# Driverless sweeper-scrubber for malls and plazas

## Who needs it, and why
- Cleaning contractors wash mall floors and paved plazas every day, among the public. They run and repair the machines themselves.
- They want one driverless machine that sweeps, scrubs and dries in a single pass.
- A middle-priced product; 200 a year.

## Work
- Sweeps at least 550 mm wide; scrubs at least 450 mm with no gap.
- Leaves the floor dry behind it, in bends too.
- Carries 50 litres of clean water and takes all of it back.
- Holds 1 litre of small litter.
- Works 3 hours on a charge, drawing 850 W at 24 V.
- Drives at 0.9 m/s or more.

## Site
- Ramps of 8 degrees, dry or wet; thresholds of 10 mm.
- Doorways 950 mm wide; turns round in a 2,200 mm aisle.
- Fits a goods lift 1,650 mm deep; stands no taller than 1,550 mm.
- At most 230 kg without water, for the van's tail lift.
- Light rain and dirty wash water.

## Must mate with
- Our 24 V docks: two sprung contacts on the centreline, 290 and 320 mm above the floor, reaching out 50 mm; infrared beacon at 246 mm.

## Safety
- Slows near people. If it touches someone, it stops before its body presses on them, also down a wet ramp.
- Does not drive off a stair or kerb.
- Can be pushed away by hand when it has stopped; a person pulls or pushes with up to 300 N.

## Upkeep
- Filling, draining and emptying litter need no tools.
- Brushes, blades and battery are changed on site with hand tools.

# The design

## Loads that follow from the brief

- **Mass:** I allow 195 kg dry and 55 kg of water, so 250 kg.
- **Ramp:** 250 × 9.81 × sin 8° = 341 N, plus 3% rolling drag (74 N), makes 415 N. With two driven 250 mm wheels, each needs 415 × 0.125 / 2 = 26 N m.
- **Threshold:** a 250 mm wheel on a 10 mm edge has a lever of √(125² − 115²) = 49 mm. If the drive wheels bore everything, each would need 250 × 9.81 / 2 × 0.049 = 60 N m.
- **Energy:** 3 h × 850 W = 2,550 Wh.

## Four choices that fix the layout

| Choice | Taken | Weighed against | Why the other loses |
|---|---|---|---|
| Drive | two driven rear wheels, front caster | one driven, steered front wheel | one wheel must give 52 N m, and needs a steering motor |
| Scrubbing | two counter-rotating rollers | two discs | side by side, discs leave a gap in the middle, and they don't lift litter |
| Battery | lithium iron phosphate, 30 kg | lead-acid | 2,550 / 0.8 / 35 Wh/kg = 91 kg; 61 kg more breaks the 230 kg limit |
| Clean tank | U-shaped rear body, low down | box above the chassis | dirty tank, fan and electronics already fill the space under the roof |

The battery lies across the machine above the rails; the brush deck hangs lower, mostly behind it. A steel floor 600 mm up carries dirty tank, fan and electronics. A white dome covers them.

## Wheels and turning

Each wheel has a 24 V, 300 W motor with a 30:1 gearbox: 30 N m rated, 60 peak, 83 rpm. A spring-applied brake holds it without power. One lever opens both brakes for pushing.

The 20 mm axle runs in two 6204 bearings, 25 mm between centres. The tyre's middle lies 51 mm beyond the outer one. With the whole mass on two wheels, 1,226 N × 51 mm / 785 mm³ = 80 MPa.

## A deck that floats

The rollers are 100 mm across and 520 long. They throw litter over the rear one into a tray. Side brushes ride on the deck and feed it.

Four links keep the deck level. Its 24.5 kg would press too hard, so two springs lift 57 N each. That leaves 63 N per roller, which needs 63 × 0.05 × 0.3 = 0.95 N m at a friction of 0.3, and 1.58 at 0.5; the motor gives 1.6, so its heat on rough paving is to be tested. The actuator lifts through 60 mm slots, in which the deck floats 30 mm each way. It gives 900 N against 240 N of deck.

## Drying without catching the door frame

The squeegee is 836 mm over its end rollers, 30 mm beyond the bumper on each side. Rigidly fixed, it would hook on frames. So it trails on an arm that swings 30 degrees each way, and it rocks 2 degrees. Open slots in the arm's plate let a snagged squeegee pull free. A second actuator raises it by a rope.

## Water in, water out

A pump pulses 1 to 2 l/min to two nozzles. A 350 W fan draws the water back at up to 13 kPa. The dirty tank's plain box holds 389 × 474 × 248 mm = 46 litres below the float, which is too little. Three bulges bring it to about 55. A gutter round its shoulder keeps spill off the electrics. The parked drain hose has its mouth 90 mm above the float.

## Stopping at a touch

The bumper's hollow edge trips after 3 mm and gives 35 more. It opens two contactors and closes the brakes. Lidar and sonars first slow the robot to 0.2 m/s. Drop sensors watch the floor ahead.

## Pieces at 200 a year

This volume pays for simple moulds and laser programs, not for large steel tools.

| Pieces | Material | Process, and what it asks |
|---|---|---|
| Hood, rear shell, roof lid | ASA, 3.5 mm | vacuum formed, routed; round, open shapes |
| Turret, pods, cowl | ASA | injection moulded in aluminium tools; even walls |
| Nose cover, hatches, skirts | ASA, 4 mm | cut from sheet; the nose bent hot |
| Nose panel, console, pads, clips | PA12 | laser sintered; they follow the dome |
| Tanks | HDPE, 5 and 8 mm | rotationally moulded; wide radii; the clean tank gets 5 mm play at each rail for shims |
| Chassis, deck, squeegee frame | steel S235 | laser cut and folded, or sawn from tube; welded, powder coated; pin holes reamed after welding |
| Links, brackets, strap | steel S235 | laser cut, zinc plated |
| Blade bands, litter tray, handles | stainless 304 | cut and rolled or folded; handles bent |
| Axles, hubs, pins | stainless 303 | turned |
| Axle housings | aluminium 6061-T6 | turned, anodised |
| Wheels | PA6-GF30, natural rubber | rim injection moulded, tyre moulded on |
| Blades; deck flaps | natural rubber; EPDM | cut from sheet |
| Electronics box | aluminium 5052 | cut, folded |

Motors, actuators, brushes, battery, sensors, casters and hoses are bought, so the operator can reorder them.

## Cables and covers

Main, charging, power-board and control fuses stand behind the left hatch. The leads of hood, rear shell and nose each end in one sealed plug, and the two flank sonars have plugs of their own, so a cover comes off without unpicking a loom. Before the hood, the beacon and its lead come off too. The suction hose has a slack belly behind the tail for the squeegee's swing.

## Building and mending it

The welded chassis gets wheels, deck, squeegee arm, pump and clean tank. Then come floor, electronics, fan, dirty tank and hoop, then the covers. Battery, rollers, litter tray and squeegee go in last, so they also come out first. The left skirt pulls off by hand, and one knob frees the rollers' door.

## Check against the brief

| Target | Verdict |
|---|---|
| Sweep 550, scrub 450 mm | met: about 650 where the leaning brushes touch, and 520 |
| Dry floor | **missed** in tight bends: at full swing the inner blade tip stands 199 mm from the centreline, inside the rollers' 260, so they may stay wet. At a radius of 2,200 mm the blade still covers all that gets wet: its middle trails at √(2,200² + 110² − 475²) = 2,151 mm from the bend's centre, so its outer tip, 396 further out and 187 ahead, runs at √(2,547² + 187²) = 2,554. The nozzles' 120 degree fans wet the floor to 125 + 106 × tan 60° = 309 from the centreline, a little beyond the deck's end, which runs at √(2,509² + 407²) = 2,542; the flaps hold splashes within 334, at √(2,534² + 235²) = 2,545. Before tighter bends the controller shuts the water, lifts the deck and drives straight on until the squeegee has dried what is wet, which leaves corners for another pass; the rest is to be tested |
| 50 litres, out and back | met by estimate: 55 each way; at 1 to 2 l/min a fill lasts 27 to 55 minutes, so one charge needs several |
| 1 litre of litter | met: 1.4; no sensor tells when it is full |
| 3 hours at 850 W, 24 V | met by calculation: 24 × 120 / 850 = 3.4 h with a new battery; once that has lost more than 11% of its capacity it falls short and must be changed, and after how many charges is to be asked of its maker |
| 0.9 m/s | met: 83 / 60 × π × 0.25 = 1.09 |
| 8 degree ramp | torque met with deck and squeegee up: 26 of 30 N m, or about 28 if it comes out at 208 kg plus cables; scrubbing uphill, the motors' heat on a long ramp and wet grip to be tested |
| 10 mm threshold | clearance met: 34 mm under the swing pin with deck and squeegee up; the climb may take the motors' whole peak of 60 N m, and is to be tested |
| 950 mm doorway | met driving straight: 836; at full swing one roller reaches 509 from the centreline |
| Turn in 2,200 mm | met: 1,940 circle about the axle |
| 1,650 long, 1,550 tall | met: about 1,480 with the hose's belly, and 1,372 |
| 230 kg | not shown yet: 195 allowed, but about 208 plus cables when the pieces are added up, within a tenth of the limit; the cables must be added and the robot weighed before release |
| Dock | met: contacts at 290 and 320, receiver at 246; they lie 34 mm behind the bumper's front, within the 50 reach |
| Stop at a touch | **missed** down a wet 8 degree ramp: an estimated 80 mm or more from 0.2 m/s, against the 35 left once the edge trips. So its map marks every ramp, and before it drives down one, wet or dry, the controller slows it to a creep, at a speed to be found by test. Estimates are at least 34 mm down a dry ramp, which leaves nothing to spare and is to be tested, and 26 to 30 on the level. Tail and squeegee have no touch sensor, so it reverses only at a creep, watched by cameras and sonars. Both need a safety edge that stands out past filler, suction elbow and the squeegee's guide casters, on an input of its own that stops reverse too, since the controller allows reverse while the bumper's edge is pressed; the new edge's give and the squeegee's extra weight are to be worked out. The bumper's edge senses only 76 degrees to each side of ahead: its solid ends and the flanks would press unfelt on someone beside a turning robot, so they need sensing edges too. Whether lidar and sonars find people of every height in time to slow to 0.2 m/s is to be tested |
| Stairs and kerbs | **missed** down a wet 8 degree ramp: an estimated 1.9 m or more from full speed, far beyond the 785 mm that the drop sensor sees ahead of the caster, so the creep there holds with nobody near too. An estimated 1.7 m/s² of wet braking, less 9.81 × sin 8° = 1.37, leaves 0.33: with a fifth less grip it would slide on at any speed, so each ramp must pass a wet grip test before the robot may go down it. On a wet, level floor the estimate is 445 mm; all this is to be tested |
| Pushed by hand with 300 N | **missed** up an 8 degree ramp, where a full robot takes 415 N, so two people; on the level it takes 74 N plus the drag of the gearboxes and, if it stopped at work, of the lowered brushes and blades, to be tested. A hold-to-run button at the handles must let the motors drive it up; how it is then steered, and how it backs uphill although the tail's sensors see whoever holds the handles, is to be worked out. With a flat battery or a dead drive it still takes two people. With open brakes a full robot runs downhill with 341 − 74 = 267 N, so the brake lever must give way to a grip at the handles that brakes when let go; the hand's pull for two brakes, and cables that part when the rear shell comes off, are to be worked out. The handle itself bears 300 N: 150 N × 48 mm / 159 mm³ = 45 MPa in a leg, where 304 yields at about 205; its pad, glued to the shell, is to be tested |
| Rain, dirty water | to be tested |
| Upkeep | met for filling, draining and emptying litter, by hand, and for wear parts, with hand tools. The clean tank's drain plug has wings 60 mm across, since a hexagon would need a spanner; they end 142 mm above the floor, clear of the lifted squeegee, which reaches 134 under them at most |
| Middle price | not costed yet; pieces, bought parts and assembly must be priced for 200 a year before release |

Two more compromises remain. Water rises into the high tank as the robot works; it should tip at about 18 degrees when full, still to be tested. The power board's actuator bridges would overheat at a steady 3 A, so they may run only for the seconds of a lift. The dry bends ask for many lifts, so the bridges' heat is to be tested with them.

The model that follows does not have the safety edges of tail, squeegee, flanks and bumper ends, the brake grip and the uphill button yet. The edges, the grip, the creep and the dry bends must be in and tested before you let the robot work among people. The uphill button can follow, but must be in before release.

design.py (build123d, millimetres) builds the pieces and their assembly, and ends with product, the parts list, where each made piece names the folder of its shop programs. Its other words: bodies: what moves as one, the first standing still; joins: how the copies of a body hold; joints: a tree, each at 0 in the pose drawn; stops: copies that meet at the end of a range; loops: pins that close a linkage; couples: gears, screws, belts and cables; rolls: how it runs on the floor; springs: their two ends; cables: drawn only; order: each copy with the way it comes from, and how far; show: about six seconds of the product at work; along: threaded on before the wire is fixed; carries: the load of its use; yearly: how many are made in a year; spec: the ratings, loads, sizes and flows of such a product; drives: what moves each axis. Part 1 of 6:

FILE: design.py
"""Driverless sweeper-scrubber. x runs to the tail, y to the robot's right; the origin is on the floor under the drive axle."""
import functools
import math
from itertools import accumulate

from build123d import *


SIDES = (-1, 1)  # left, right; the right flank mirrors the left
BOND, TIGHT, STRETCH = 0.2, 0.06, 0.94  # glue line, a polymer bush's oversize, a hose's bore against its spigot

# ---- Body
NOSE, TAIL, HALF, SEAM, ROOF = -930, 280, 350, 600, 1078
NOSE_R, CORNER_R, TAIL_R = 1100, 230, 120
NOSE_FLAT = 5  # a land between the nose's three radii
WALL, PANEL, SKIN, GAP = 3.5, 4, 2.2, 2  # formed shells, flat panels, printed panels, seams
# Rows of the dome: height, nose, tail, half width, front corner radius, rear corner radius
DOME = [(560, -933, 284, 352, 232, 120), (SEAM, NOSE, TAIL, HALF, CORNER_R, TAIL_R), (700, -915, 268, 344, 214, 122),
        (800, -886, 252, 333, 194, 126), (880, -845, 232, 316, 180, 130), (945, -795, 204, 291, 170, 130),
        (995, -735, 165, 258, 160, 122), (1035, -652, 110, 212, 140, 106), (1061, -530, 40, 158, 110, 84), (ROOF, -330, -55, 96, 68, 54)]
SPLIT_X, SPLIT_LEAN = -395, 35  # the slanted seam between hood and rear shell
LID_FRONT, LID_BACK, LID_CORNER, LID_HALF, LID_LOW, PULL_X, PULL_D = -705, -295, -250, 247, 1003, -535, 40
LID_AXIS, HINGE_Y, HINGE_T, NECK_R, NECK_W, LID_OPEN = (-235, 1058), 70, 4, 84, 16, 60
SEAL_T, SEAL_PRESS, SEAM_LAP, TURRET_GAP = 2.5, 0.3, 8, 2.5  # the roof's seals
ROOF_POST_AT, VENTS_AT, VENT_SLOT, VENT_PITCH = (-132, 130), (115, 770), (110, 11), 26
FACE_LOW, FACE_HIGH, FACE_W = 672, 898, 104  # nose panel
EYES = [(878, 0), (808, 35)]  # nose cameras: height, degrees down
CAMERA = 26
POD_AT, POD_SIZE, POD_EYE, POD_WALL, POD_SPIGOT, POD_LOW = (-32, 888), (176, 166, 36), (36, 58, 14), 2.6, -15, 4
POD_ROWS = [(-0.6, 1.08, 27), (-0.17, 1, 31), (0.25, 0.87, 45), (0.55, 0.7, 58), (0.8, 0.5, 68), (0.95, 0.28, 78), (1, 0.1, 90)]  # share of the rise, share of the width, lean
POD_VENT, POD_VENT_AT, POD_VENT_LEAN = (32, 4), (54, 22), 14
CONSOLE_Z, SCREEN = 968, (170, 104, 14)
HANDLE_AT, HANDLE_SPAN, HANDLE_RISE, HANDLE_D, HANDLE_R, HANDLE_SUNK, HANDLE_TAP = (101, 226, 998), 112, 40, 12, 18, 16, 14
SEAM_SCREWS = [(-358, 619), (-290, 736), (-203, 851), (-85, 995), (-20, 797), (-115, 709), (-192, 619)]  # x, z
PAD_SCREW, FLANK_SONAR = (42, 990), (-266, 630)
TAIL_EYE, TAIL_EYE_TILT, TAIL_SONAR = (217, 640), 52, (240, 700)  # y, z on the tail, and degrees down from its skin
STOP_AT, ANTENNA_AT, MAIN_AT, KEY_AT = (-94, -130), (-9, 0), (84, -105), (68, -162)
LIDAR_X, LIDAR_Z, LIDAR_D, TURRET_TOP, TURRET_HOLE = -165, 1142, 103, 1155, 164
MAST_AT, MAST_D, MAST_THREAD, MAST_L = (-184, 125), 12, 14, 245
SOCKET_H, SOCKET_THREAD = 54, 12
PANEL_X, HATCH_X, HATCH_Z, HATCH_R = -685, -292, 365, 45
SCOOP_X, SCOOP_W = -622, 48  # the finger scoop in the sill under each hatch
LIGHT_Z, LIGHT_H, LIGHT_T, LIGHT_SWEEP = 555, 26, 5, 68
WINDOW_Z, WINDOW = 488, (200, 86)
SONAR_ANGLE, SONAR_Z, CORNER_ANGLE, CORNER_Z = 10, 492, 84, 480
DROP_Z, DROP_TILT, DOCK_Z, CONTACT_Z, STUDS = 581, 45, 246, (290, 320), [(-22, 0), (22, 0)]
FLOOR_EYES, STUD_L = [(-800, s * 285) for s in SIDES], 24
STAY_ANGLE, STAY_Z = 87, 400
BUMPER_Z, BUMPER_H, BUMPER_T, BUMPER_SEAT, BUMPER_SCREWS = 147, 50, 38, 31, (-82, 82)
EDGE_RAIL, RAIL_SCREWS, EDGE_LIVE = (5, 26, 1.5), (-45, 0, 45), 76  # the edge's rail, and how far round the nose it senses
EDGE_END, EDGE_GIVE, EDGE_DUCT, EDGE_WAY = PANEL_X - 3, 38, (14, -12), (-668, 140)  # its hollow, its lead's duct in the section, and the lead's hole in the band
EDGE_SUNK, EDGE_NECK = 9, 34  # the bumper band stands so far behind the nose, and the edge reaches back to it by a neck so high
SKIRT_LOW, SKIRT_HIGH = 108, 273
SKIRT_GRIP, SKIRT_THROAT, GRIP_LIP, SKIRT_STUD = 9, 8, 2, 20  # the rubber grommets onto which the skirts snap

# ---- Chassis
WASHER = (6.4, 18, 1.6)  # ISO 7093 M6
PLATE, TUBE, TUBE_WALL, TUBE_R, VENT_D, VENT_Z = 4, 30, 2, 3, 4, 60
TAP, CLEAR = 4, 4.5  # the plate takes M4 screws: their thread and their clearance hole
RAIL_Y, RAIL_Z, SHELF_Z, SHELF_Y = 240, 164, 263, 338
FRONT_T, FRONT_WING, FRONT_BACK, TONGUE_Y = 8, -660, -460, 90
RAIL_ARCH, RAIL_WAY, WAY_D, LEAD_D = 186, (-160, 220), 30, 10  # room for the raised deck, the hole for its leads, and a hole for one lead or cable
SPINE_T, GUSSET_Y, BRAKE_AT, EXHAUST_Y, EXHAUST_Z = 6, 68, (-48, 36.5), -175, (120, 220)
CROSS_Z, CROSS_HALF, BULKHEAD_X, BULKHEAD_LOW, BULKHEAD_ARCH = 179, 75, (-64, 71), 40, 145
ARM_STOP_Z, STOP_PAD = 95, 2  # the rear bulkhead's arch is low: its rubber edge keeps the squeegee's arm off motors and tank
POST_X, POST_Y, CAP = (-705, -263, 105), RAIL_Y - PLATE - TUBE / 2, 8
SPAN = 2 * POST_Y - TUBE
TRAY_Z, BATTERY_X, BATTERY = 368, -497, (330, 500, 198)
STRAP_Y, STRAP_T = BATTERY[1] / 2 + 22, 2
STRAP_SCREWS = [(x, s * STRAP_Y) for x in (-14, 14) for s in SIDES]
FLOOR_Z = SEAM + PLATE  # top of the mid floor
HOOP_T, HOOP_Y, HOOP_X, HOOP_FOOT, HOOP_LEAN = 3, 345, (-310, 0), 32, 3.3
HOOP_FLANK = [64.2, (1385, 5.6), 4, (517, 11.3), 4, (258, 23), 4]
HOOP_SCREWS = [(x, s * (HOOP_Y - 22)) for x in (-330, -175, -20) for s in SIDES]
RIVET_D, RIVET_HEAD = 6, 0.8  # M4 rivet nuts, whose heads space the rear shell off the hoop
BRACKET_W, BRACKET_H, BRACKET_FOOT, BRACKET_HOLE, HOOD_LEAN = 30, 45, 36, 24, 3
HOOD_BRACKETS, SKIRT_BRACKETS, NOSE_BRACKETS, MAGNETS = (-660, -470), (-620, -390, -135), (-6, 6), (-630, -550, -470, -390)

# ---- Drive wheels. Lengths along the axle count outward from the rail.
WHEEL_D, TYRE, RIM_D, CAP_D, RIBS = 250, (56, 110), 212, 60, 8
BEAD_H, BEAD_W, BEAD_NOTCH, BEAD_NOTCHES = 5, 3, 16, 12  # keys the tyre to the rim
AXLE_D, AXLE_KEY, AXLE_ENDS, KEY_L = 20, 6, (-45, 85), 28  # DIN 6885 keys
KEY_Z, KEY_DEPTH, AXLE_TAP = (-27, 65), 3.5, 20
WHEEL_KEYWAY = (AXLE_D, AXLE_KEY, 2.8)  # bore, width and depth to DIN 6885
BEARING_D, BEARING_W, BEARING_Z = 47, 14, (0, 25)  # 6204
CLIP_Z, SEAL_Z, HOUSING_L, HOUSING_FLANGE, PILOT_D, DRIVE_PCD = 39, 42, 50, 10, 54, 76
HUB_FACE, HUB_FLANGE, HUB_END, HUB_WASHER, HUB_PCD, WEB, RING_T = 80, 12, 86, 4, 44, 3.2, 2
CASTER_X, CASTER_HOLES = -770, (80, 60)
CASTER = dict(height=RAIL_Z - FRONT_T, wheel=125, width=40, trail=38)

# ---- Brushes
SIDE_AT, SIDE_D, SIDE_TILT, SIDE_TOP, SIDE_PCD, TUFTS = (-568, 192), 330, 4, 108, 52, 72
SIDE_Z, MOUNT_T, MOUNT_Y, MOUNT_SCREWS, SIDE_WEAR = 130, 6, 43, [(-16, 157), (16, 157)], 25
ROLL_X, ROLL_D, ROLL_L, ROLL_ROWS, CORE, ROLL_HEX, HEX_Y, ROLL_PCD = (-352, -248), 100, 520, 12, (62, 55), 36, (10, 40), 38
IDLER, IDLER_Y, O_RING, O_RING_Y = (12, 28, 8), 256, (50, 3), 246  # 6001, and the ring by which its hub grips the roller
MAGNET = (20, 5)
DECK_X, DECK_Y, DECK_TOP, DECK_LIP, DECK_LOW, DECK_T, END_T = (-423, -142), 270, 118, 62, 14, 3, 6
DOOR_KNOB, DOOR_DOWELS, NOZZLE_AT, LITTER, LITTER_T = (-408, 90), [(-300, 92), (-194, 92)], (-407, 125), (50, 544, 60), 2
LITTER_ROWS, SHELF_SLOT = range(-240, 241, 40), (26, 10)  # the rows of drain holes along the tray, and the shelf's slot under each
TRAY_KNOB, TRAY_WAY, DOWEL_L = (-356, 89), (-199, 82), 20  # the tray's own door: its knob, and the corner of its opening in the deck door
SPRING_Y, SPRING_D, SPRING_WIRE, SPRING_REACH, SPRING_HOLE = 85, 20, 2, 14, 6  # the springs that ease the deck, and their lugs
STROKE, RETRACTED, DECK_LIFT, FLOAT = 90, 210, 60, 60  # the actuators, and the slot in which the deck floats
FLAP_AT, FLAP_R, FLAP_ANGLE, FLAP_TOP, FLAP_SCREWS = (-235, 132), 202, 28, 104, (-22, 0, 22)
LINK_L, LINK_T, LINK_W, LINK_Y, CHEEK_Y = 220, 6, 26, 49.5, 44
LINK_Z, LINK_DROP = (190, 270), 30
PIN_D, LUG_REACH, EYE_W, ROD_D = 10, 20, 12, 20
EYE_SPACER, PIN_WAY = (10.5, 20, 5), 20  # a spacer at each side of the deck rod's eye, and the hole in the towers through which its pin goes in
DECK_FORK = EYE_W + 1 + 2 * EYE_SPACER[2]  # between the deck's lugs, where the whole rod passes
PIN_PLAY = 2  # between a fork and its clip: two plates (0.6), the weld (1) and the coat (0.2) may take 1.8 of it
LIFT_X = POST_X[1]
LIFT_LOW = DECK_TOP + LUG_REACH + FLOAT
LIFT_HIGH = LIFT_LOW + RETRACTED + DECK_LIFT
LINK_X = LIFT_X - math.sqrt(LINK_L ** 2 - LINK_DROP ** 2)

# ---- Squeegee, drawn as it lies on the floor
SWING_X, ARM_Z, ARM_Y, ARM_T, ARM_H, SWING, SLEEVE_Z = -110, 48, 19.5, 5, 24, 30, (85, 183)
ROCKER_X, ROCKER_GAP, ROCKER_EAR, ROCK = (229, 284), 1.5, (56, 72), 2  # the beam rocks 2 degrees each way, as with one wheel on a 22 mm step
RAISED, RAISED_MOST, DIP = 5, 8, 1  # degrees above the floor, and below it over a hollow
BEAM_X, BEAM_R, BEAM_ANGLE, BEAM_Z, BEAM_T, WALL_Z, BLADE = -160, (473, 521), 49.5, 60, 8, 28, 4
FRONT_R, FRONT_ANGLE, FRONT_WALL_ANGLE, FRONT_SCREWS = 646, 37.7, 34, (-32, -16, 0, 16, 32)  # the flatter front blade meets the rear one at both tips
BEAM_TOP = BEAM_Z + BEAM_T
BAND_Z, BAND_H, BAND_T, BAND_SCREWS = 46, 20, 2, (-46, -23, 0, 23, 46)
HOSE_D, SPIGOT_L, SPIGOT_LEAN, SPIGOT_PAD, PICKUP_Z, CUFF = 38, 70, 55, 37, 20, (30, 12)
BEAM_W, KNOB_ANGLE, ROLLER_ANGLE, ROLLER_D, ROLLER_H, GUIDE_AT = 43, 8, 48.5, 82, 24, (32, 566)
GUIDE, GUIDE_STEM = dict(height=54, wheel=40, width=16, trail=16), 28
BLADE_PRESS = 3  # the guide castors are set this far above the blades' edges, so that the blades lie over
ROPE_X, WINCH_Z = POST_X[2], 520
FAIRLEAD_Z, FAIRLEAD_SEAT, FAIRLEAD_LUG_W = 165, 20, 36  # the lug for the rope's fairlead: its top, hole and width
FAIRLEAD_BORE, FAIRLEAD_BELL, FAIRLEAD_HEAD, FAIRLEAD_BARB = 12, 15, (30, 8), 0.35
ROPE_RATE = math.radians(ROPE_X - SWING_X)  # mm of rope for a degree of the arm
WINCH_L = RETRACTED + ROPE_RATE * (RAISED_MOST - RAISED)
BUFFER_X, BUFFER, WEB_X = 238, (26, 20, 6), (30, 310)  # along the arm

# ---- Water and air
TANK_WALL, SUMP_WALL, TANK_EDGE, TANK_LOW, ARCH_R, BAY_X = 5, 8, 10, 160, 138, 150
TANK_HEEL, TANK_RISE = 225, 20  # from this x the tank's underside rises so many degrees, over the lifted squeegee
BOSS_D, BOSS_L, PORT_D, PORT_FLANGE, PORT_THREAD = 22, 24, 28, 3, 14  # welded fittings: M8 bosses and G1/2 sockets
G_HALF = (20.955, 1.814)  # G1/2 to ISO 228: diameter and pitch
TANK_BOLTS, FILLER_AT, OUTLET_AT, LEVEL_AT, PLUG_AT = [(-50, 315), (50, 315)], (150, 540), (125, 232), (-130, 255), (190, -100)
BAY_PLAY, TANK_HOLE, SHIM_T = 5, 14, 4  # a moulding holds 1%: play at each rail, wide bolt holes, and shims
BOWL_AT, BOWL_LOW = (118, 178), 128
SUMP_X, SUMP_HALF, SUMP_TOP, SUMP_R = (-690, -285), 245, 945, 40
BULGE_Z, BULGE_R, BULGE_EDGE, BULGE_ROOT, BULGE_DRAFT = (650, 895), 40, 20, 8, 5  # the recovery tank's three bulges
SIDE_BULGE, FRONT_BULGE = (-500, 330, 55), (90, 220, 75)  # middle along the wall, width and depth; the front one leaves the gutter's hose its way
MOUTH_X, MOUTH_D, MOUTH_Z, LID_KNOB_Y, GASKET, SQUEEZE, COVER_T = -520, 200, SUMP_TOP + 30, 128, 8, 0.35, 8
COVER, BASKET_H, BASKET_KEY = (MOUTH_D + 40, 2 * LID_KNOB_Y + 40, 100), 105, 12
BASKET_SLOT, BASKET_SLOTS = (6, 60), range(80, 341, 10)  # degrees from the inlet
GUTTER_X, GUTTER_HALF, GUTTER_Z, GUTTER_R, GUTTER_T, GUTTER_DRAFT = (-730, -232), 268, (922, 950), (95, 30), 3, 5
GUTTER_DRAIN, GUTTER_SPOUT, NOSE_HOLE = (-707, -60), (19, 30), (-815, 150)  # its drain, whose hose goes out by a hole in the front plate
SUMP_BOLTS = [(x, s * 185) for x in (-630, -345) for s in SIDES]
PIPE_Z, PIPE_FALL, PIPE_ENDS, PIPE_RING = 897, 3, (-132, 503), (38, 3)  # at the tank's wall; it falls to the tail, and lengths count along it
PIPE_WALL, PIPE_LEAD = 2, (4, 15, 0.5)  # the lead-in at its end: length, angle and the radius of its edges
GLAND_AT, GLAND, GLAND_BORE, GLAND_SCREWS, RING_SQUEEZE = 537, (88, 66, 32), 49, [(-35, 0), (35, 0)], 0.25
COUPLING_Z, COUPLING_FLANGE, COUPLING_RING = (-70, -22, 50), (84, 5), -57  # its mouth, the floor of its socket and its end, from the gland's face
DRAIN_AT, FLOAT_AT, CAGE_AT = (-173, 629), (-90, 860), (-355, 150)
DRAIN_D, DRAIN_END, DRAIN_CLIP_X, DRAIN_R = 32, TAIL + 35, 225, 48
DRAIN_WAY = [(DRAIN_END - CUFF[0], *DRAIN_AT), (382, *DRAIN_AT), (318, -178, 780), (282, -70, 782), (288, 130, 800), (242, 135, 950)]  # the parked hose
FAN_AT, FAN_PCD, FAN_FOOT, DUCT_Z = (-185, CAGE_AT[1]), 165, 15, 978
PUMP_AT, VALVE_AT, WATER_D = (-15, 75), (-15, -70), 12

# ---- Electronics
BOX_X, BOX_Y, BOX_H, BOX_T, BOX_SILL = (-85, 195), (-145, 255), 90, 2, 40
BOARD_T, STANDOFF = 2.4, 8
POWER_BOARD, POWER_AT = (120, 190), (-10, 145)
CONTROL_BOARD, CONTROL_AT = (80, 110), (135, 150)
BOARD_EDGE, BOARD_R, POWER_RIBBON, CONTROL_RIBBON = 5, 3, (50, 15), (6, -47)
# Plugs along the front edge of each board, and their pitch
POWER_PLUGS = ["left side", "deck lift", "front brush", "squeegee lift", "supply", "fan", "rear brush", "pump", "valve", "right side"]
CONTROL_PLUGS = ["supply", "CAN", "stop", "floats", "sonars", "lights"]
POWER_PITCH, CONTROL_PITCH, PLUG_INSET = 17, 15.5, 7
WAYS = {"nose": ((-810, 0), 120, 300), "drives": ((-112, -45), 36, 190), "battery": ((-312, -279), 40, 56), "exhaust": ((30, -212), 46, 46)}  # through the mid floor
# Units: centre, size, and their screws from the centre
UNITS = {"Traction driver": ((-12, -55), (110, 150, 42), [(x, y) for x in (-40, 40) for y in (-69, 69)]),
         "Converter": ((135, -85), (74, 90, 32), [(0, -39), (0, 39)]),
         "Safety relay": ((135, 40), (90, 70, 46), [(0, -29), (0, 29)]),
         "Computer": ((-205, -55), (130, 190, 58), [(x, y) for x in (-45, 45) for y in (-89, 89)]),
         **{name: (centre, size, [(0, s * (size[1] / 2 - 6)) for s in SIDES]) for name, centre, size in (
             ("Contactor", (-222, -262), (54, 80, 70)), ("Second contactor", (-150, -262), (54, 80, 70)), ("Precharge resistor", (-100, -268), (30, 70, 20)),
             ("Minus bar", (-50, -268), (36, 80, 30)), ("Tail socket", (230, 0), (44, 100, 30)), ("Hood socket", (-745, -215), (44, 100, 30)), ("Nose socket", (-665, 0), (44, 100, 30)),
             ("Charge relay", (-700, -150), (60, 80, 46)), ("Brake release", (-560, -300), (50, 80, 40)), ("Charge socket", (-630, -290), (40, 70, 30)),
             ("Branch fuse", (-454, -300), (30, 70, 26)), ("Power fuse", (-421, -300), (30, 70, 26)), ("Charge fuse", (-388, -300), (30, 70, 26)), ("Main fuse", (-353, -300), (34, 80, 30)))}}
IN_BOX, IN_NOSE = ("Traction driver", "Converter", "Safety relay"), ("Nose socket", "Charge relay")
ON_TRAY = ("Brake release", "Charge socket", "Branch fuse", "Power fuse", "Charge fuse", "Main fuse")
COVER_SOCKETS, PLUG_H = ("Tail socket", "Hood socket", "Nose socket"), 30
LID_SCREWS = (-25, 135)


# ======== Sketches and features that many pieces share
def polar(r, angle, centre=(0, 0)):
    return centre[0] + r * math.cos(math.radians(angle)), centre[1] + r * math.sin(math.radians(angle))


def circle(d, count, start=0, centre=(0, 0)):
    """Points on a pitch circle."""
    return [polar(d / 2, start + 360 * k / count, centre) for k in range(count)]


def corners(w, h, centre=(0, 0)):
    return [(centre[0] + a * w / 2, centre[1] + b * h / 2) for a in SIDES for b in SIDES]


def facing(point, way, across=None):
    """A plane at point whose z looks along way."""
    way = Vector(way).normalized()
    across = Vector(across or ((1, 0, 0) if abs(way.X) < 0.9 else (0, 1, 0)))
    return Plane(point, (across - way * across.dot(way)).normalized(), way)


UP, DOWN, AFT, FORE = (0, 0, 1), (0, 0, -1), (1, 0, 0), (-1, 0, 0)
CUT = Mode.SUBTRACT


def outline(points, plane=Plane.XY):
    """A polygon; a third number rounds that corner."""
    with BuildSketch(plane) as sketch:
        Polygon(*[p[:2] for p in points], align=None)
        for x, y, r in (p for p in points if len(p) > 2):
            fillet(sketch.vertices().sort_by_distance((x, y, 0))[0], r)
    return sketch.sketch


def oblong(w, h, r, plane=Plane.XY, centre=(0, 0)):
    with BuildSketch(plane) as sketch:
        with Locations(centre):
            RectangleRounded(w, h, r) if r else Rectangle(w, h)
    return sketch.sketch


def walk(start, heading, runs, left=0):
    """Edges of a path of straights (a length) and bends (radius, degrees to the left), moved to its left."""
    point, edges = polar(left, heading + 90, start), []
    for run in runs:
        if isinstance(run, tuple):
            turn = math.copysign(90, run[1])
            r = run[0] - left * turn / 90
            centre = polar(r, heading + turn, point)
            middle, end = (polar(r, heading - turn + run[1] * k, centre) for k in (0.5, 1))
            edges.append(Edge.make_three_point_arc(point, middle, end))
            point, heading = end, heading + run[1]
        elif run:
            edges.append(Edge.make_line(point, point := polar(run, heading, point)))
    return edges


def strip(start, heading, runs, t, plane=Plane.XY):
    """The section of bent sheet that lies t thick to the left of a path."""
    near, far = walk(start, heading, runs), walk(start, heading, runs, t)
    return plane * Face(Wire([*near, *far, Edge.make_line(near[0] @ 0, far[0] @ 0), Edge.make_line(near[-1] @ 1, far[-1] @ 1)]))


def arc_strip(r, t, angle, z):
    """The section of rolled strip from radius r outward, angle to each side of x."""
    return strip(polar(r, -angle), 90 - angle, [(r, 2 * angle)], -t, Plane.XY.offset(z))


def rod(d, z0, z1, spots=((0, 0),), plane=Plane.XY, mode=Mode.ADD):
    with Locations(plane.offset((z0 + z1) / 2)):
        with Locations(*spots):
            Cylinder(d / 2, abs(z1 - z0), mode=mode)


def holes(d, z0, z1, spots=((0, 0),), plane=Plane.XY):
    rod(d, z0, z1, spots, plane, CUT)


def slab(w, h, z0, z1, r=0, centre=(0, 0), plane=Plane.XY, mode=Mode.ADD):
    extrude(oblong(w, h, r, plane.offset(z0), centre), z1 - z0, dir=plane.z_dir, mode=mode)


def turned(points, plane=Plane.XY, mode=Mode.ADD):
    """Revolves a section of (radius, height) about the plane's z."""
    revolve(outline(points, Plane(plane.origin, plane.x_dir, -plane.y_dir)), Axis(plane.origin, plane.z_dir), mode=mode)


def hexagon(flats, z0, z1, plane=Plane.XY, mode=Mode.ADD):
    extrude(outline(circle(flats * 2 / math.sqrt(3), 6), plane.offset(z0)), z1 - z0, dir=plane.z_dir, mode=mode)


def pipe(d, bore, start, heading, runs, plane=Plane.XY, mode=Mode.ADD):
    """A round section swept along a path in the plane."""
    path = plane * Wire(walk(start, heading, runs))
    with BuildSketch(Plane(plane.from_local_coords(start), plane.z_dir, path % 0)) as section:
        Circle(d / 2)
        if bore:
            Circle(bore / 2, mode=CUT)
    sweep(section.sketch, path, mode=mode)


# ======== The skin
def ring(z, nose, tail, half, front, rear):
    """Points round the right half of a row, from nose to tail: x, y and the angle of the outward normal."""
    bow = NOSE_R * half / HALF
    a = math.asin((half - front) / (bow - front))
    x, q = nose + bow - (bow - front) * math.cos(a), math.pi / 2
    on = lambda cx, cy, r, t: (cx - r * math.cos(t), cy + r * math.sin(t), t)
    return [*(on(nose + bow, 0, bow, a * k / 3) for k in range(3)),
            *(on(x, half - front, front, a + (q - a) * k / 6) for k in range(6)),
            *((x + (tail - rear - x) * k, half, q) for k in (0, 0.06, 0.2, 0.5, 0.8, 0.95)),
            *(on(tail - rear, half - rear, rear, q + q * k / 5) for k in range(5)),
            *((tail, (half - rear) * k, 2 * q) for k in (1, 0.8, 0.45, 0))]


def even(rows, count=32):
    """Rows at even steps on smooth curves through the given ones."""
    steps = [math.hypot(b[0] - a[0], b[3] - a[3]) for a, b in zip(rows, rows[1:])]
    rates = [[(v - u) / h for u, v in zip(a, b)] for a, b, h in zip(rows, rows[1:], steps)]
    slopes = [rates[0], *([(p * g + q * h) / (g + h) for p, q in zip(a, b)] for a, b, h, g in zip(rates, rates[1:], steps, steps[1:])), rates[-1]]
    out = []
    for i in range(count):
        s, k = i * sum(steps) / (count - 1), 0
        while k < len(steps) - 1 and s > steps[k]:
            s, k = s - steps[k], k + 1
        t, h = s / steps[k], steps[k]
        out.append([(1 + 2 * t) * (1 - t) ** 2 * a + t * (1 - t) ** 2 * h * p + t * t * (3 - 2 * t) * b + t * t * (t - 1) * h * q
                    for a, b, p, q in zip(rows[k], rows[k + 1], slopes[k], slopes[k + 1])])
    return out


@functools.cache
def dome(inset=0):
    """The white dome as one solid, or what lies inset within its skin."""
    rows, wires = even(DOME), []
    closed = lambda half: [(x, -y, z) for x, y, z in half[::-1]] + half[1:-1]
    middle = closed([(x, y, 0) for x, y, _ in ring(*DOME[4])])
    run = [0, *accumulate(math.dist(p, q) for p, q in zip(middle, middle[1:] + middle[:1]))]
    for k, row in enumerate(rows):
        a, b = rows[max(k - 1, 0)], rows[min(k + 1, len(rows) - 1)]
        rise = -inset * (math.sin(math.atan2(a[3] - b[3], b[0] - a[0])) if b is not row else 1)
        points = []
        for (x, y, t), p, q in zip(ring(*row), ring(*a), ring(*b)):
            lean = ((p[0] - q[0]) * math.cos(t) + (q[1] - p[1]) * math.sin(t)) / (b[0] - a[0])
            out = lean * rise - inset * math.hypot(1, lean)
            points.append((x - out * math.cos(t), y + out * math.sin(t), row[0] + rise))
        wires.append(Wire([Edge.make_spline([Vector(p) for p in closed(points)], periodic=True, parameters=run)]))
    return Solid.make_loft(wires)


@functools.cache
def on_dome(inside, way, across=None, inset=0):
    """The plane that touches the dome where a line from inside leaves it."""
    hits = [hit for face in dome(inset).faces() for hit in face.find_intersection_points(Axis(inside, way))]
    point, normal = max(hits, key=lambda hit: hit[0].dot(Vector(way)))
    return facing(point, normal * math.copysign(1, normal.dot(Vector(way))), across)


def on_roof(x, y):
    return on_dome((x, y, 700), UP)


def on_flank(x, z, side):
    return on_dome((x, 0, z), (0, side, 0))


def on_tail(y, z, side):
    return on_dome((0, side * y, z), AFT, (0, 1, 0))


NOSE_SWEEP = math.degrees(math.asin((HALF - CORNER_R) / math.hypot(NOSE_R - CORNER_R, NOSE_FLAT)) - math.atan2(NOSE_FLAT, NOSE_R - CORNER_R))
CORNER_X = polar(NOSE_FLAT, 90 - NOSE_SWEEP, polar(NOSE_R - CORNER_R, 180 - NOSE_SWEEP, (NOSE + NOSE_R, 0)))[0]


def on_nose(angle, z, inset=0):
    """The plane that touches the black nose where it looks so many degrees to the right of ahead."""
    centre, r = ((NOSE + NOSE_R, 0), NOSE_R) if abs(angle) < NOSE_SWEEP else ((CORNER_X, math.copysign(HALF - CORNER_R, angle)), CORNER_R)
    return facing((*polar(r - inset, 180 - angle, centre), z), (*polar(1, 180 - angle), 0), (*polar(1, 270 - angle), 0))


def round_nose(inset, sweep=90, to=CORNER_X):
    """The path round the nose from left to right; the inside lies to its right."""
    corner, (x, y, _) = (CORNER_R - inset, NOSE_SWEEP - sweep), on_nose(-sweep, 0, inset).origin
    return (x + to - CORNER_X, y), 90 + sweep, [to - CORNER_X, corner, NOSE_FLAT, (NOSE_R - inset, -2 * NOSE_SWEEP), NOSE_FLAT, corner, to - CORNER_X]


def nose_plan(inset, to):
    edges = walk(*round_nose(inset, to=to))
    return Face(Wire([*edges, Edge.make_line(edges[-1] @ 1, edges[0] @ 0)]))


def handle_plane(side):
    """Between the feet of a handle: x along its bar, z along its legs."""
    x, y, z = HANDLE_AT
    return facing((x, side * y, z), (0.3, side * 0.3, 0.9), (1, 0, -0.33))


SPLIT = facing((SPLIT_X, 0, SEAM), (math.cos(math.radians(SPLIT_LEAN)), 0, -math.sin(math.radians(SPLIT_LEAN))), (0, 1, 0))
AHEAD = Plane((NOSE - 10, 0, 0), (0, 1, 0), AFT)  # sketches in y and z, ahead of the nose
ASTERN = Plane((TAIL + 10, 0, 0), (0, 1, 0), AFT)
CONSOLE = on_dome((0, 0, CONSOLE_Z), AFT, (0, 1, 0))
PIPE = facing((SUMP_X[1], 0, PIPE_Z), (1, 0, -math.tan(math.radians(PIPE_FALL))))  # the suction pipe where it leaves the tank: x across, y up
GLAND_FACE, PIPE_EXIT = PIPE.offset(GLAND_AT), on_dome(tuple(PIPE.origin), tuple(PIPE.z_dir)).origin
HOOP_RUNS = [(2 * HOOP_T, 90 + HOOP_LEAN), *HOOP_FLANK, (12, 90 - HOOP_LEAN - sum(run[1] for run in HOOP_FLANK if isinstance(run, tuple)))]
HOOP_TOP_Y, HOOP_TOP, _ = walk((HOOP_Y - 2 * HOOP_T, FLOOR_Z), 0, HOOP_RUNS)[-1] @ 1
BEACON_Z = HOOP_TOP + MAST_L - MAST_THREAD
STIFFENER_Z, NECK_ROOT = LID_AXIS[1] + 2 * HINGE_T, LID_AXIS[0] - NECK_R + NECK_W / 2
TAB_SCREWS = [(NECK_ROOT - 16, s * y) for s in SIDES for y in (HINGE_Y - 40, HINGE_Y - 16)]
HANDLE_FEET = [(-HANDLE_SPAN / 2, 0), (HANDLE_SPAN / 2, 0)]


def lid_plan(more=0):
    """The roof lid from above: a round front, and a back that bows round the turret."""
    with BuildSketch(Plane.XY.offset(980)) as sketch:
        with BuildLine():
            ThreePointArc((LID_CORNER, LID_HALF), (LID_BACK, 0), (LID_CORNER, -LID_HALF))
            Line((LID_CORNER, -LID_HALF), (LID_FRONT + 40, -LID_HALF))
            ThreePointArc((LID_FRONT + 40, -LID_HALF), (LID_FRONT, 0), (LID_FRONT + 40, LID_HALF))
            Line((LID_FRONT + 40, LID_HALF), (LID_CORNER, LID_HALF))
        make_face()
        fillet(sketch.vertices().group_by(Axis.X)[0], 125)
        fillet(sketch.vertices().group_by(Axis.X)[-1], 20)
        if more:
            offset(amount=more)
    return sketch.sketch


def face_plan(more=0):
    """The nose panel from ahead: square shoulders and a round chin."""
    y, low, high = FACE_W / 2 + more, FACE_LOW - more, FACE_HIGH + more
    return outline([(-y, low, y - 1), (y, low, y - 1), (y, high, 22 + more), (-y, high, 22 + more)], AHEAD)


def console_plan(more=0):
    return oblong(SCREEN[0] + 24 + 2 * more, SCREEN[1] + 24 + 2 * more, 16 + more, CONSOLE.offset(-50))


def tail_openings():
    """A hole for the suction pipe's coupling, a notch for the drain pipe, and slots that let the warm air out."""
    with BuildSketch(ASTERN) as sketch:
        with Locations((0, PIPE_EXIT.Z)):
            Circle(GLAND_BORE / 2 + 1.5)
        with Locations(DRAIN_AT):
            Circle(HOSE_D / 2 + 3)
            Rectangle(HOSE_D + 6, DRAIN_AT[1] - SEAM + 10, align=(Align.CENTER, Align.MAX))
        with Locations(VENTS_AT):
            with GridLocations(1, VENT_PITCH, 1, 4):
                SlotOverall(*VENT_SLOT)
    return sketch.sketch


def pod_hole(side):
    seat = on_flank(*POD_AT, side)
    return facing(seat.from_local_coords((POD_SPIGOT, 0, 0)), seat.z_dir)


def shell_holes():
    """Drilled holes of the rear shell: plane, diameter."""
    return [*((on_flank(*p, s), 5) for p in (*SEAM_SCREWS, PAD_SCREW) for s in SIDES), *((on_flank(*FLANK_SONAR, s), 18) for s in SIDES),
            *((on_tail(*p, s), 18) for p in (TAIL_EYE, TAIL_SONAR) for s in SIDES), *((pod_hole(s), 16) for s in SIDES),
            (on_roof(*ANTENNA_AT), 12.5), (on_roof(*MAIN_AT), 22.5), (on_roof(*KEY_AT), 19.5)]


def hood_holes():
    return [(on_roof(*STOP_AT), 22.5), (on_roof(*MAST_AT), MAST_D + 4)]  # the stop button has the standard 22 mm panel hole


def make_hood():
    with BuildPart() as hood:
        add(dome())
        add(dome(WALL), mode=CUT)
        split(bisect_by=Plane.XY.offset(SEAM))
        split(bisect_by=SPLIT.offset(-GAP / 2), keep=Keep.BOTTOM)
        extrude(lid_plan(GAP), 120, dir=UP, mode=CUT)
        extrude(face_plan(1), 160, dir=AFT, mode=CUT)
        holes(TURRET_HOLE, ROOF - 20, ROOF + 5, [(LIDAR_X, 0)])
        for plane, d in hood_holes():
            holes(d, -10, 5, plane=plane)
    return hood.part


def make_rear_shell():
    with BuildPart() as shell:
        add(dome())
        add(dome(WALL), mode=CUT)
        split(bisect_by=Plane.XY.offset(SEAM))
        split(bisect_by=SPLIT.offset(GAP / 2))
        extrude(console_plan(1), 60, dir=CONSOLE.z_dir, mode=CUT)
        extrude(tail_openings(), 100, dir=FORE, mode=CUT)
        for side in SIDES:
            holes(HANDLE_D + 1, -30, 20, HANDLE_FEET, handle_plane(side))
        for plane, d in shell_holes():
            holes(d, -10, 5, plane=plane)
    return shell.part


def make_roof_lid():
    with BuildPart() as lid:
        extrude(lid_plan(), 120, dir=UP)
        add(dome(), mode=Mode.INTERSECT)
        add(dome(WALL), mode=CUT)
        split(bisect_by=Plane.XY.offset(LID_LOW))
        holes(PULL_D, -15, 10, plane=facing(on_roof(PULL_X, 0).origin, UP))
    return lid.part


def make_lid_pull():
    """Finger cup, bonded into the lid."""
    rim, r = on_roof(PULL_X, 0), PULL_D / 2
    with BuildPart() as pull:
        turned([(0, -18), (r - 0.6, -18, 5), (r - 0.6, 0.1), (r + 4, 0.1), (r + 4, 1.6, 1), (r - 2.6, 1.6, 1), (r - 2.6, -16, 4), (0, -16)], rim)
    return pull.part


def lid_ring(more=0):
    """The band in which the lid's seal lies, from its underside up."""
    with BuildPart() as band:
        extrude(lid_plan(GAP + 10 + more), 120, dir=UP)
        extrude(lid_plan(-7 - more), 120, dir=UP, mode=CUT)
        add(dome(WALL + SEAL_T), mode=CUT)
    return band.part


def make_lid_seal():
    """Bonded under the edge of the roof opening. It is hollow, so that the lid's own weight presses it; drawn solid."""
    with BuildPart() as seal:
        add(lid_ring())
        add(dome(WALL - SEAL_PRESS), mode=Mode.INTERSECT)
    return seal.part


def make_seam_seal():
    """A T of rubber, bonded under the hood's rear edge. Its stem fills the seam, and the rear shell lies on its flange, which is notched at the nearest screws."""
    with BuildPart() as stem:
        slab(3 * HALF, 2 * ROOF, -GAP / 2 - SEAL_PRESS, GAP / 2 + SEAL_PRESS, plane=SPLIT)
        add(dome(1), mode=Mode.INTERSECT)
    with BuildPart() as seal:
        slab(3 * HALF, 2 * ROOF, -SEAM_LAP, SEAM_LAP, plane=SPLIT)
        add(dome(WALL), mode=Mode.INTERSECT)
        add(stem.part)
        add(dome(WALL + RIVET_HEAD), mode=CUT)
        split(bisect_by=Plane.XY.offset(SEAM))
        for side in SIDES:
            holes(RIVET_D + 5, -2 * WALL, 0, plane=on_flank(*SEAM_SCREWS[1], side))
    return seal.part


def make_vent_baffle():
    """A pocket behind the tail's slots: air leaves over its top, and spray runs out of the lowest slot."""
    (y, z), w = VENTS_AT, VENT_SLOT[0] + 4
    low, high, inside = z - 1.5 * VENT_PITCH - VENT_SLOT[1] / 2, z + 2 * VENT_PITCH, Plane.YZ.offset(TAIL - 80)
    with BuildPart() as room:
        slab(w, 200, 0, 90, 4, (y, low + 100), inside)
        add(dome(WALL + 14), mode=CUT)
    with BuildPart() as baffle:
        slab(w + 10, high - low + 5, 0, 90, 4, (y, (high + low - 5) / 2), inside)
        add(dome(WALL + BOND), mode=Mode.INTERSECT)
        add(dome(WALL + 16), mode=CUT)
        add(room.part, mode=CUT)
    return baffle.part


def make_roof_post(side):
    """Bonded under the hood beside the stop button and the mast. Its pilot finds the hoop, which centres the turret on the lidar."""
    foot = Plane((ROOF_POST_AT[0], side * ROOF_POST_AT[1], HOOP_TOP))
    with BuildPart() as post:
        turned([(0, -2.5), (5.4, -2.5), (5.9, -2), (5.9, 0), (11, 0), (11, 30), (20, 46), (20, 80), (0, 80)], foot)
        add(dome(WALL + BOND), mode=Mode.INTERSECT)
        holes(7, -3, 12, plane=foot)
    return post.part


def make_left_roof_post():
    return make_roof_post(-1)


def make_right_roof_post():
    return make_roof_post(1)


def make_lid_ledge():
    """Bonded under the front of the roof opening, across the seal; the shut lid lies on it."""
    with BuildPart() as ledge:
        slab(70, 140, 960, 1040, 10, (LID_FRONT - 5, 0))
        add(dome(WALL + 0.1), mode=Mode.INTERSECT)
        add(dome(WALL + 6.5), mode=CUT)
        add(lid_ring(0.5), mode=CUT)
    return ledge.part


def make_lid_stiffener():
    """Bonded under the back of the lid, with a flat and four inserts for the goosenecks' tabs."""
    back, w = LID_BACK - 11, 2 * HINGE_Y + 30
    with BuildPart() as stiffener:
        slab(130, w, ROOF - 40, ROOF, 10, (back - 65, 0))
        add(dome(WALL + BOND + 5), mode=CUT)
        slab(40, w - 6, STIFFENER_Z, ROOF, 7, (back - 20.5, 0))
        add(dome(WALL + BOND), mode=Mode.INTERSECT)
        holes(5, STIFFENER_Z, ROOF, TAB_SCREWS)
    return stiffener.part


def make_right_gooseneck():
    """The lid is screwed to its tab, and set in the wide holes; its tail stops the open lid on the hoop."""
    (x, z), w, t = LID_AXIS, NECK_W, HINGE_T
    tail, root, side = (z - HOOP_TOP - w / 2) / math.sin(math.radians(LID_OPEN)), NECK_ROOT, Plane.XZ.offset(-HINGE_Y)
    with BuildPart() as neck:
        with BuildSketch(side):
            with Locations(LID_AXIS):
                Circle(12)
            add(outline([(root - 32, z), (root - 32, z - 10, 4), (root - 6, z - 32), (root - 6, z)]))
            add(strip(polar(NECK_R + w / 2, 180, LID_AXIS), 270, [(NECK_R + w / 2, 65)], w))
            add(strip(polar(w / 2, 150, LID_AXIS), 240, [NECK_R], w))
            with Locations((x + tail / 2, z)):
                SlotCenterToCenter(tail, w)
            with Locations(LID_AXIS):
                Circle(3.1, mode=CUT)
        extrude(amount=-t)
        extrude(strip((HINGE_Y + t, z), 90, [(2 * t, 90), 45], t, Plane.YZ.offset(root - 32)), 32, dir=AFT)
        holes(5.5, STIFFENER_Z - t, STIFFENER_Z, TAB_SCREWS[2:])
    return neck.part


def make_left_gooseneck():
    with BuildPart() as neck:
        mirror(make_right_gooseneck(), Plane.XZ)
    return neck.part


def laid(part, plane):
    """A piece that is drawn on the dome, about the plane on which it lies."""
    with BuildPart() as flat:
        add(plane.location.inverse() * part)
    return flat.part


FACE = on_dome((0, 0, (FACE_LOW + FACE_HIGH) / 2), FORE, (0, 1, 0))


def eye_plane(z, down):
    """The face of a nose camera."""
    point = on_dome((0, 0, z), FORE).origin + Vector(-8 if down else 10, 0, 0)
    return facing(point, (-math.cos(math.radians(down)), 0, -math.sin(math.radians(down))), (0, 1, 0))


def flush_panel(plan, way):
    """A thin face that lies flush in an opening of the dome, with a step to a flange that is bonded behind the shell."""
    with BuildPart() as hollow:
        extrude(plan(-SKIN), 160, dir=way)
        add(dome(SKIN), mode=Mode.INTERSECT)
    with BuildPart() as flange:
        extrude(plan(9), 160, dir=way)
        add(dome(WALL + BOND), mode=Mode.INTERSECT)
    with BuildPart() as panel:
        extrude(plan(), 160, dir=way)
        add(dome(), mode=Mode.INTERSECT)
        add(flange.part)
        add(dome(WALL + BOND + SKIN), mode=CUT)
        add(hollow.part, mode=CUT)
    return panel.part


def make_nose_panel():
    """Holds a camera that looks ahead and one under a brow that looks down; below them a boss and a flap's line."""
    ahead, down = (eye_plane(*eye) for eye in EYES)
    with BuildPart() as socket:
        slab(CAMERA + 5, CAMERA + 5, -CAMERA - SKIN, 25, 5, plane=ahead)
        add(dome(1), mode=Mode.INTERSECT)
    with BuildPart() as brow:
        turned([(0, 1), (24, 1, 5), (33, -40, 8), (0, -40)], down)
        add(dome(1), mode=CUT)
        slab(CAMERA + 5, CAMERA + 5, -CAMERA - SKIN, 0, 5, plane=down)
    with BuildPart() as panel:
        add(flush_panel(face_plan, AFT))
        add(socket.part)
        add(brow.part)
        for plane in (ahead, down):
            slab(CAMERA + 2 * BOND, CAMERA + 2 * BOND, -CAMERA, 40, 3, plane=plane, mode=CUT)
            holes(8, -CAMERA - 4, 0, plane=plane)
        slab(76, 2, -1, 3, plane=on_dome((0, 0, FACE_LOW + 54), FORE, (0, 1, 0)), mode=CUT)
        slab(30, 22, -1.5, 2.5, 6, plane=on_dome((0, 0, FACE_LOW + 84), FORE, (0, 1, 0)))
    return laid(panel.part, FACE)


def pod_eye(side):
    """The window of a flank camera looks out and ahead."""
    return Plane(on_flank(*POD_AT, side).location * pod_window(side).location)


def pod_window(side):
    """The same about the pod's own seat."""
    return facing((-20, 0, POD_SIZE[2] - 10), (-0.4, side * 0.1, 1), (1, -side * 0.2, 0))


def pod_body(side, inset=0):
    """The blister with the camera's scoop, or what lies inset within its skin."""
    (w, h, rise), (a, b, deep), eye = POD_SIZE, POD_EYE, pod_window(side)
    with BuildPart() as body:
        for z, share, lean in POD_ROWS:
            with BuildSketch(Plane.XY.offset(z * rise - inset * math.sin(math.radians(lean)))):
                Ellipse(*(size * share / 2 - inset * math.cos(math.radians(lean)) for size in (w, h)))
        loft()
        more = 2 * (inset + BOND)
        loft([oblong(a + more, b + more, 4 + inset, eye.offset(-deep - inset)), oblong(a + more + 21, b + more + 10, 7 + inset, eye.offset(16 - inset), (4.5, 0))], mode=CUT)
    return body.part


def pod_seat(side):
    return on_flank(*POD_AT, side).location.inverse() * dome(-BOND)


def pod_vent(side):
    with BuildPart() as vent:
        with BuildSketch():
            with Locations((POD_VENT_AT[0], side * POD_VENT_AT[1])):
                SlotOverall(*POD_VENT, rotation=-side * POD_VENT_LEAN)
        extrude(amount=POD_SIZE[2], taper=-1)
    return vent.part


def make_pod(side):
    """A slit vents it, low at the back. A spigot under the camera finds the hole in the shell and takes the lead through."""
    spigot = Plane((POD_SPIGOT, 0, 0))
    with BuildPart() as pod:
        add(pod_body(side))
        add(pod_body(side, POD_WALL), mode=CUT)
        add(pod_seat(side), mode=CUT)
        turned([(0, -POD_LOW), (7.3, -POD_LOW), (7.7, 17), (0, 17)], spigot)
        slab(20, 20, -POD_EYE[2], 10, plane=pod_window(side), mode=CUT)
        turned([(0, -POD_LOW), (5.3, -POD_LOW), (4.9, 17), (0, 17)], spigot, CUT)
        add(pod_vent(side), mode=CUT)
    return pod.part


def make_left_pod():
    return make_pod(-1)


def make_right_pod():
    return make_pod(1)

def make_console():
    """Flush bezel with a flat well for the touch screen."""
    w, h, t = SCREEN
    with BuildPart() as well:
        slab(w + 5, h + 5, -t - 14, 5, 6, plane=CONSOLE)
        add(dome(1), mode=Mode.INTERSECT)
    with BuildPart() as console:
        add(flush_panel(console_plan, CONSOLE.z_dir))
        add(well.part)
        slab(w + 1, h + 1, -t - 12, 5, 4, plane=CONSOLE, mode=CUT)
        slab(w - 16, h - 16, -t - 20, 0, 8, plane=CONSOLE, mode=CUT)
    return laid(console.part, CONSOLE)


def make_turret():
    h, hole, r = TURRET_TOP - ROOF, TURRET_HOLE / 2 - BOND, LIDAR_D / 2 + TURRET_GAP
    with BuildPart() as turret:
        turned([(r, h), (67, h, 5), (83, 2.5, 8), (94, 2.5), (94, 0), (hole, 0), (hole, -3), (hole - 1.4, -3), (64.9, h - 2.5, 2.5), (r, h - 2.5)])
    return turret.part


def make_handle():
    leg = HANDLE_RISE + HANDLE_SUNK - HANDLE_R
    with BuildPart() as handle:
        pipe(HANDLE_D, 0, (-HANDLE_SPAN / 2, -HANDLE_SUNK), 90, [leg, (HANDLE_R, -90), HANDLE_SPAN - 2 * HANDLE_R, (HANDLE_R, -90), leg], Plane.XZ)
        holes(6, -HANDLE_SUNK, HANDLE_TAP - HANDLE_SUNK, HANDLE_FEET)
    return handle.part


def make_handle_pad(side):
    """Bonded inside the shell; the handle's legs seat in it."""
    plane, screw = handle_plane(side), on_flank(*PAD_SCREW, side)
    with BuildPart() as pad:
        slab(HANDLE_SPAN + 30, 32, -40, 20, 15, plane=plane)
        slab(24, 44, -20, 0, 10, (0, -10 * side), screw)
        add(dome(WALL + 6.5), mode=CUT)
        rod(22, -HANDLE_SUNK - 6, 20, HANDLE_FEET, plane)
        rod(11, -16, 0, plane=screw)
        add(dome(WALL + BOND), mode=Mode.INTERSECT)
        holes(HANDLE_D + 0.5, -HANDLE_SUNK, 25, HANDLE_FEET, plane)
        holes(6.6, -40, 0, HANDLE_FEET, plane)
        holes(3.2, -15, 0, plane=screw)
    return laid(pad.part, plane)


def make_left_handle_pad():
    return make_handle_pad(-1)


def make_right_handle_pad():
    return make_handle_pad(1)


def make_nose_cover():
    """It ends just above the safety edge, which folds in under it."""
    low = BUMPER_Z + BUMPER_H / 2 + 1
    with BuildPart() as cover:
        extrude(strip(*round_nose(0, to=PANEL_X - 1), -PANEL, Plane.XY.offset(low)), SEAM - 1 - low, dir=UP)
        slab(*WINDOW, -20, 5, 16, plane=on_nose(0, WINDOW_Z), mode=CUT)
        slab(180, 10, -20, 5, 4, plane=on_nose(0, LIGHT_Z), mode=CUT)  # light slots behind the diffuser
        for angle in (-56, -38, -20, 20, 38, 56):
            slab(52, 10, -20, 5, 4, plane=on_nose(angle, LIGHT_Z), mode=CUT)
        slab(30, 12, -10, 5, 3, plane=on_nose(0, DROP_Z), mode=CUT)
        holes(8, -10, 5, plane=on_nose(0, DOCK_Z))
        for z in CONTACT_Z:
            holes(6.5, -10, 5, STUDS, on_nose(0, z))
        for side in SIDES:
            holes(18, -10, 5, plane=on_nose(side * SONAR_ANGLE, SONAR_Z))
            slab(20, 50, -10, 5, 9, plane=on_nose(side * CORNER_ANGLE, CORNER_Z), mode=CUT)
            holes(CLEAR, -10, 5, plane=on_nose(side * STAY_ANGLE, STAY_Z))
    return cover.part


def make_diffuser():
    with BuildPart() as diffuser:
        extrude(strip(*round_nose(-BOND, LIGHT_SWEEP), LIGHT_T, Plane.XY.offset(LIGHT_Z - LIGHT_H / 2)), LIGHT_H, dir=UP)
        fillet([e for e in diffuser.edges().filter_by(GeomType.LINE) if abs(e.length - LIGHT_T) < 0.01 and e.center().X > on_nose(LIGHT_SWEEP - 5, 0).origin.X], 9)
    return diffuser.part


def make_cowl():
    """The dark tunnel behind the nose window; the depth camera sits on its back wall."""
    plane, (w, h) = on_nose(0, WINDOW_Z), WINDOW
    with BuildPart() as cowl:
        extrude(strip(*round_nose(PANEL + BOND), -2, Plane.XY.offset(WINDOW_Z - h)), 2 * h, dir=UP)
        slab(w + 20, h + 20, -30, 0, 26, plane=plane, mode=Mode.INTERSECT)
        loft([oblong(w + 4, h + 4, 18, plane.offset(-4)), oblong(w - 66, h - 30, 10, plane.offset(-62))])
        extrude(Pos(0, 0, WINDOW_Z - h) * nose_plan(PANEL + BOND, PANEL_X), 2 * h, dir=UP, mode=Mode.INTERSECT)
        loft([oblong(w + 4, h + 2, 17, plane.offset(-1)), oblong(w - 70, h - 34, 8, plane.offset(-59.5))], mode=CUT)
        holes(3.4, -65, -50, [(-22.5, 0), (22.5, 0)], plane)
        holes(14, -65, -50, plane=plane)
    return cowl.part


def make_hatch():
    """Battery hatch. A finger in the sill's scoop hooks behind its lower edge."""
    x0, x1, z0, z1 = PANEL_X + 1, HATCH_X - GAP, HATCH_Z + GAP, SEAM - 1
    with BuildPart() as hatch:
        extrude(outline([(x0, z0, 4), (x1, z0, HATCH_R - GAP), (x1, z1, 4), (x0, z1, 4)], Plane.XZ), PANEL / 2, both=True)
    return hatch.part


def make_side_skirt():
    x0, x1 = PANEL_X + 1, -66
    with BuildPart() as skirt:
        extrude(outline([(x0, SKIRT_HIGH, 4), (x0, 178, 4), (-632, 178, 14), (-632, SKIRT_LOW + 14, 8), (-520, SKIRT_LOW + 19, 120), (-455, SKIRT_LOW, 120),
                         (x1, SKIRT_LOW), (x1, SKIRT_HIGH, 4)], Plane.XZ), PANEL / 2, both=True)
        holes(2 * ARCH_R, -PANEL, PANEL, [(0, WHEEL_D / 2)], Plane.XZ)
    return skirt.part


def make_bracket(lean, hole):
    """An angle that is bonded to a panel (its face is x = 0 at the foot) and is fastened from below."""
    back = 2 * PLATE * math.tan(math.radians(45 + lean / 2))
    with BuildPart() as bracket:
        extrude(strip((-BRACKET_FOOT, 0), 0, [BRACKET_FOOT - back, (2 * PLATE, 90 + lean), BRACKET_H - back], PLATE, Plane.XZ), BRACKET_W / 2, both=True)
        holes(hole, 0, PLATE, [(-BRACKET_HOLE, 0)])
    return bracket.part


def make_nose_bracket():
    return make_bracket(0, TAP)


def make_skirt_bracket():
    """Its keyhole snaps over a rubber grommet under the shelf, so that the skirt pulls off by hand."""
    mouth = [(-BRACKET_HOLE, SKIRT_THROAT / 2), (-BRACKET_HOLE - 4, SKIRT_THROAT / 2), (-BRACKET_FOOT, SKIRT_GRIP / 2 + 2)]
    with BuildPart() as bracket:
        add(make_bracket(0, SKIRT_GRIP))
        extrude(outline([*mouth, *((x, -y) for x, y in mouth[::-1])]), PLATE, dir=UP, mode=CUT)
    return bracket.part


def make_hood_bracket():
    return make_bracket(HOOD_LEAN, TAP)


# ======== Chassis
RAIL_FACE = Plane.XZ.offset(-RAIL_Y)  # sketches in x and z; its z points inboard of the right rail
PUMP_SCREWS = corners(40, 76, (PUMP_AT[0] + 55, PUMP_AT[1]))
VALVE_SCREWS = [(VALVE_AT[0] + s * 24, VALVE_AT[1]) for s in SIDES]
UNIT_SCREWS = {name: [(x + a, y + b) for a, b in spots] for name, ((x, y), _, spots) in UNITS.items()}
UNIT_Z = {name: FLOOR_Z + BOX_T * (name in IN_BOX) for name in UNITS} | {name: TRAY_Z + PLATE for name in ON_TRAY} | {name: RAIL_Z for name in IN_NOSE}
BRAKE_SPOTS = [(BRAKE_AT[0], s * BRAKE_AT[1]) for s in SIDES]
HOOD_FOOT_Y = HALF - WALL - BOND / 2
SKIRT_SPOTS = [(x, s * (HALF - BRACKET_HOLE)) for s in SIDES for x in SKIRT_BRACKETS]
HOOD_SPOTS = [(x, s * (HOOD_FOOT_Y - BRACKET_HOLE)) for s in SIDES for x in HOOD_BRACKETS]
NOSE_SPOTS = [tuple(on_nose(a, 0, PANEL + BOND + BRACKET_HOLE).origin)[:2] for a in NOSE_BRACKETS]
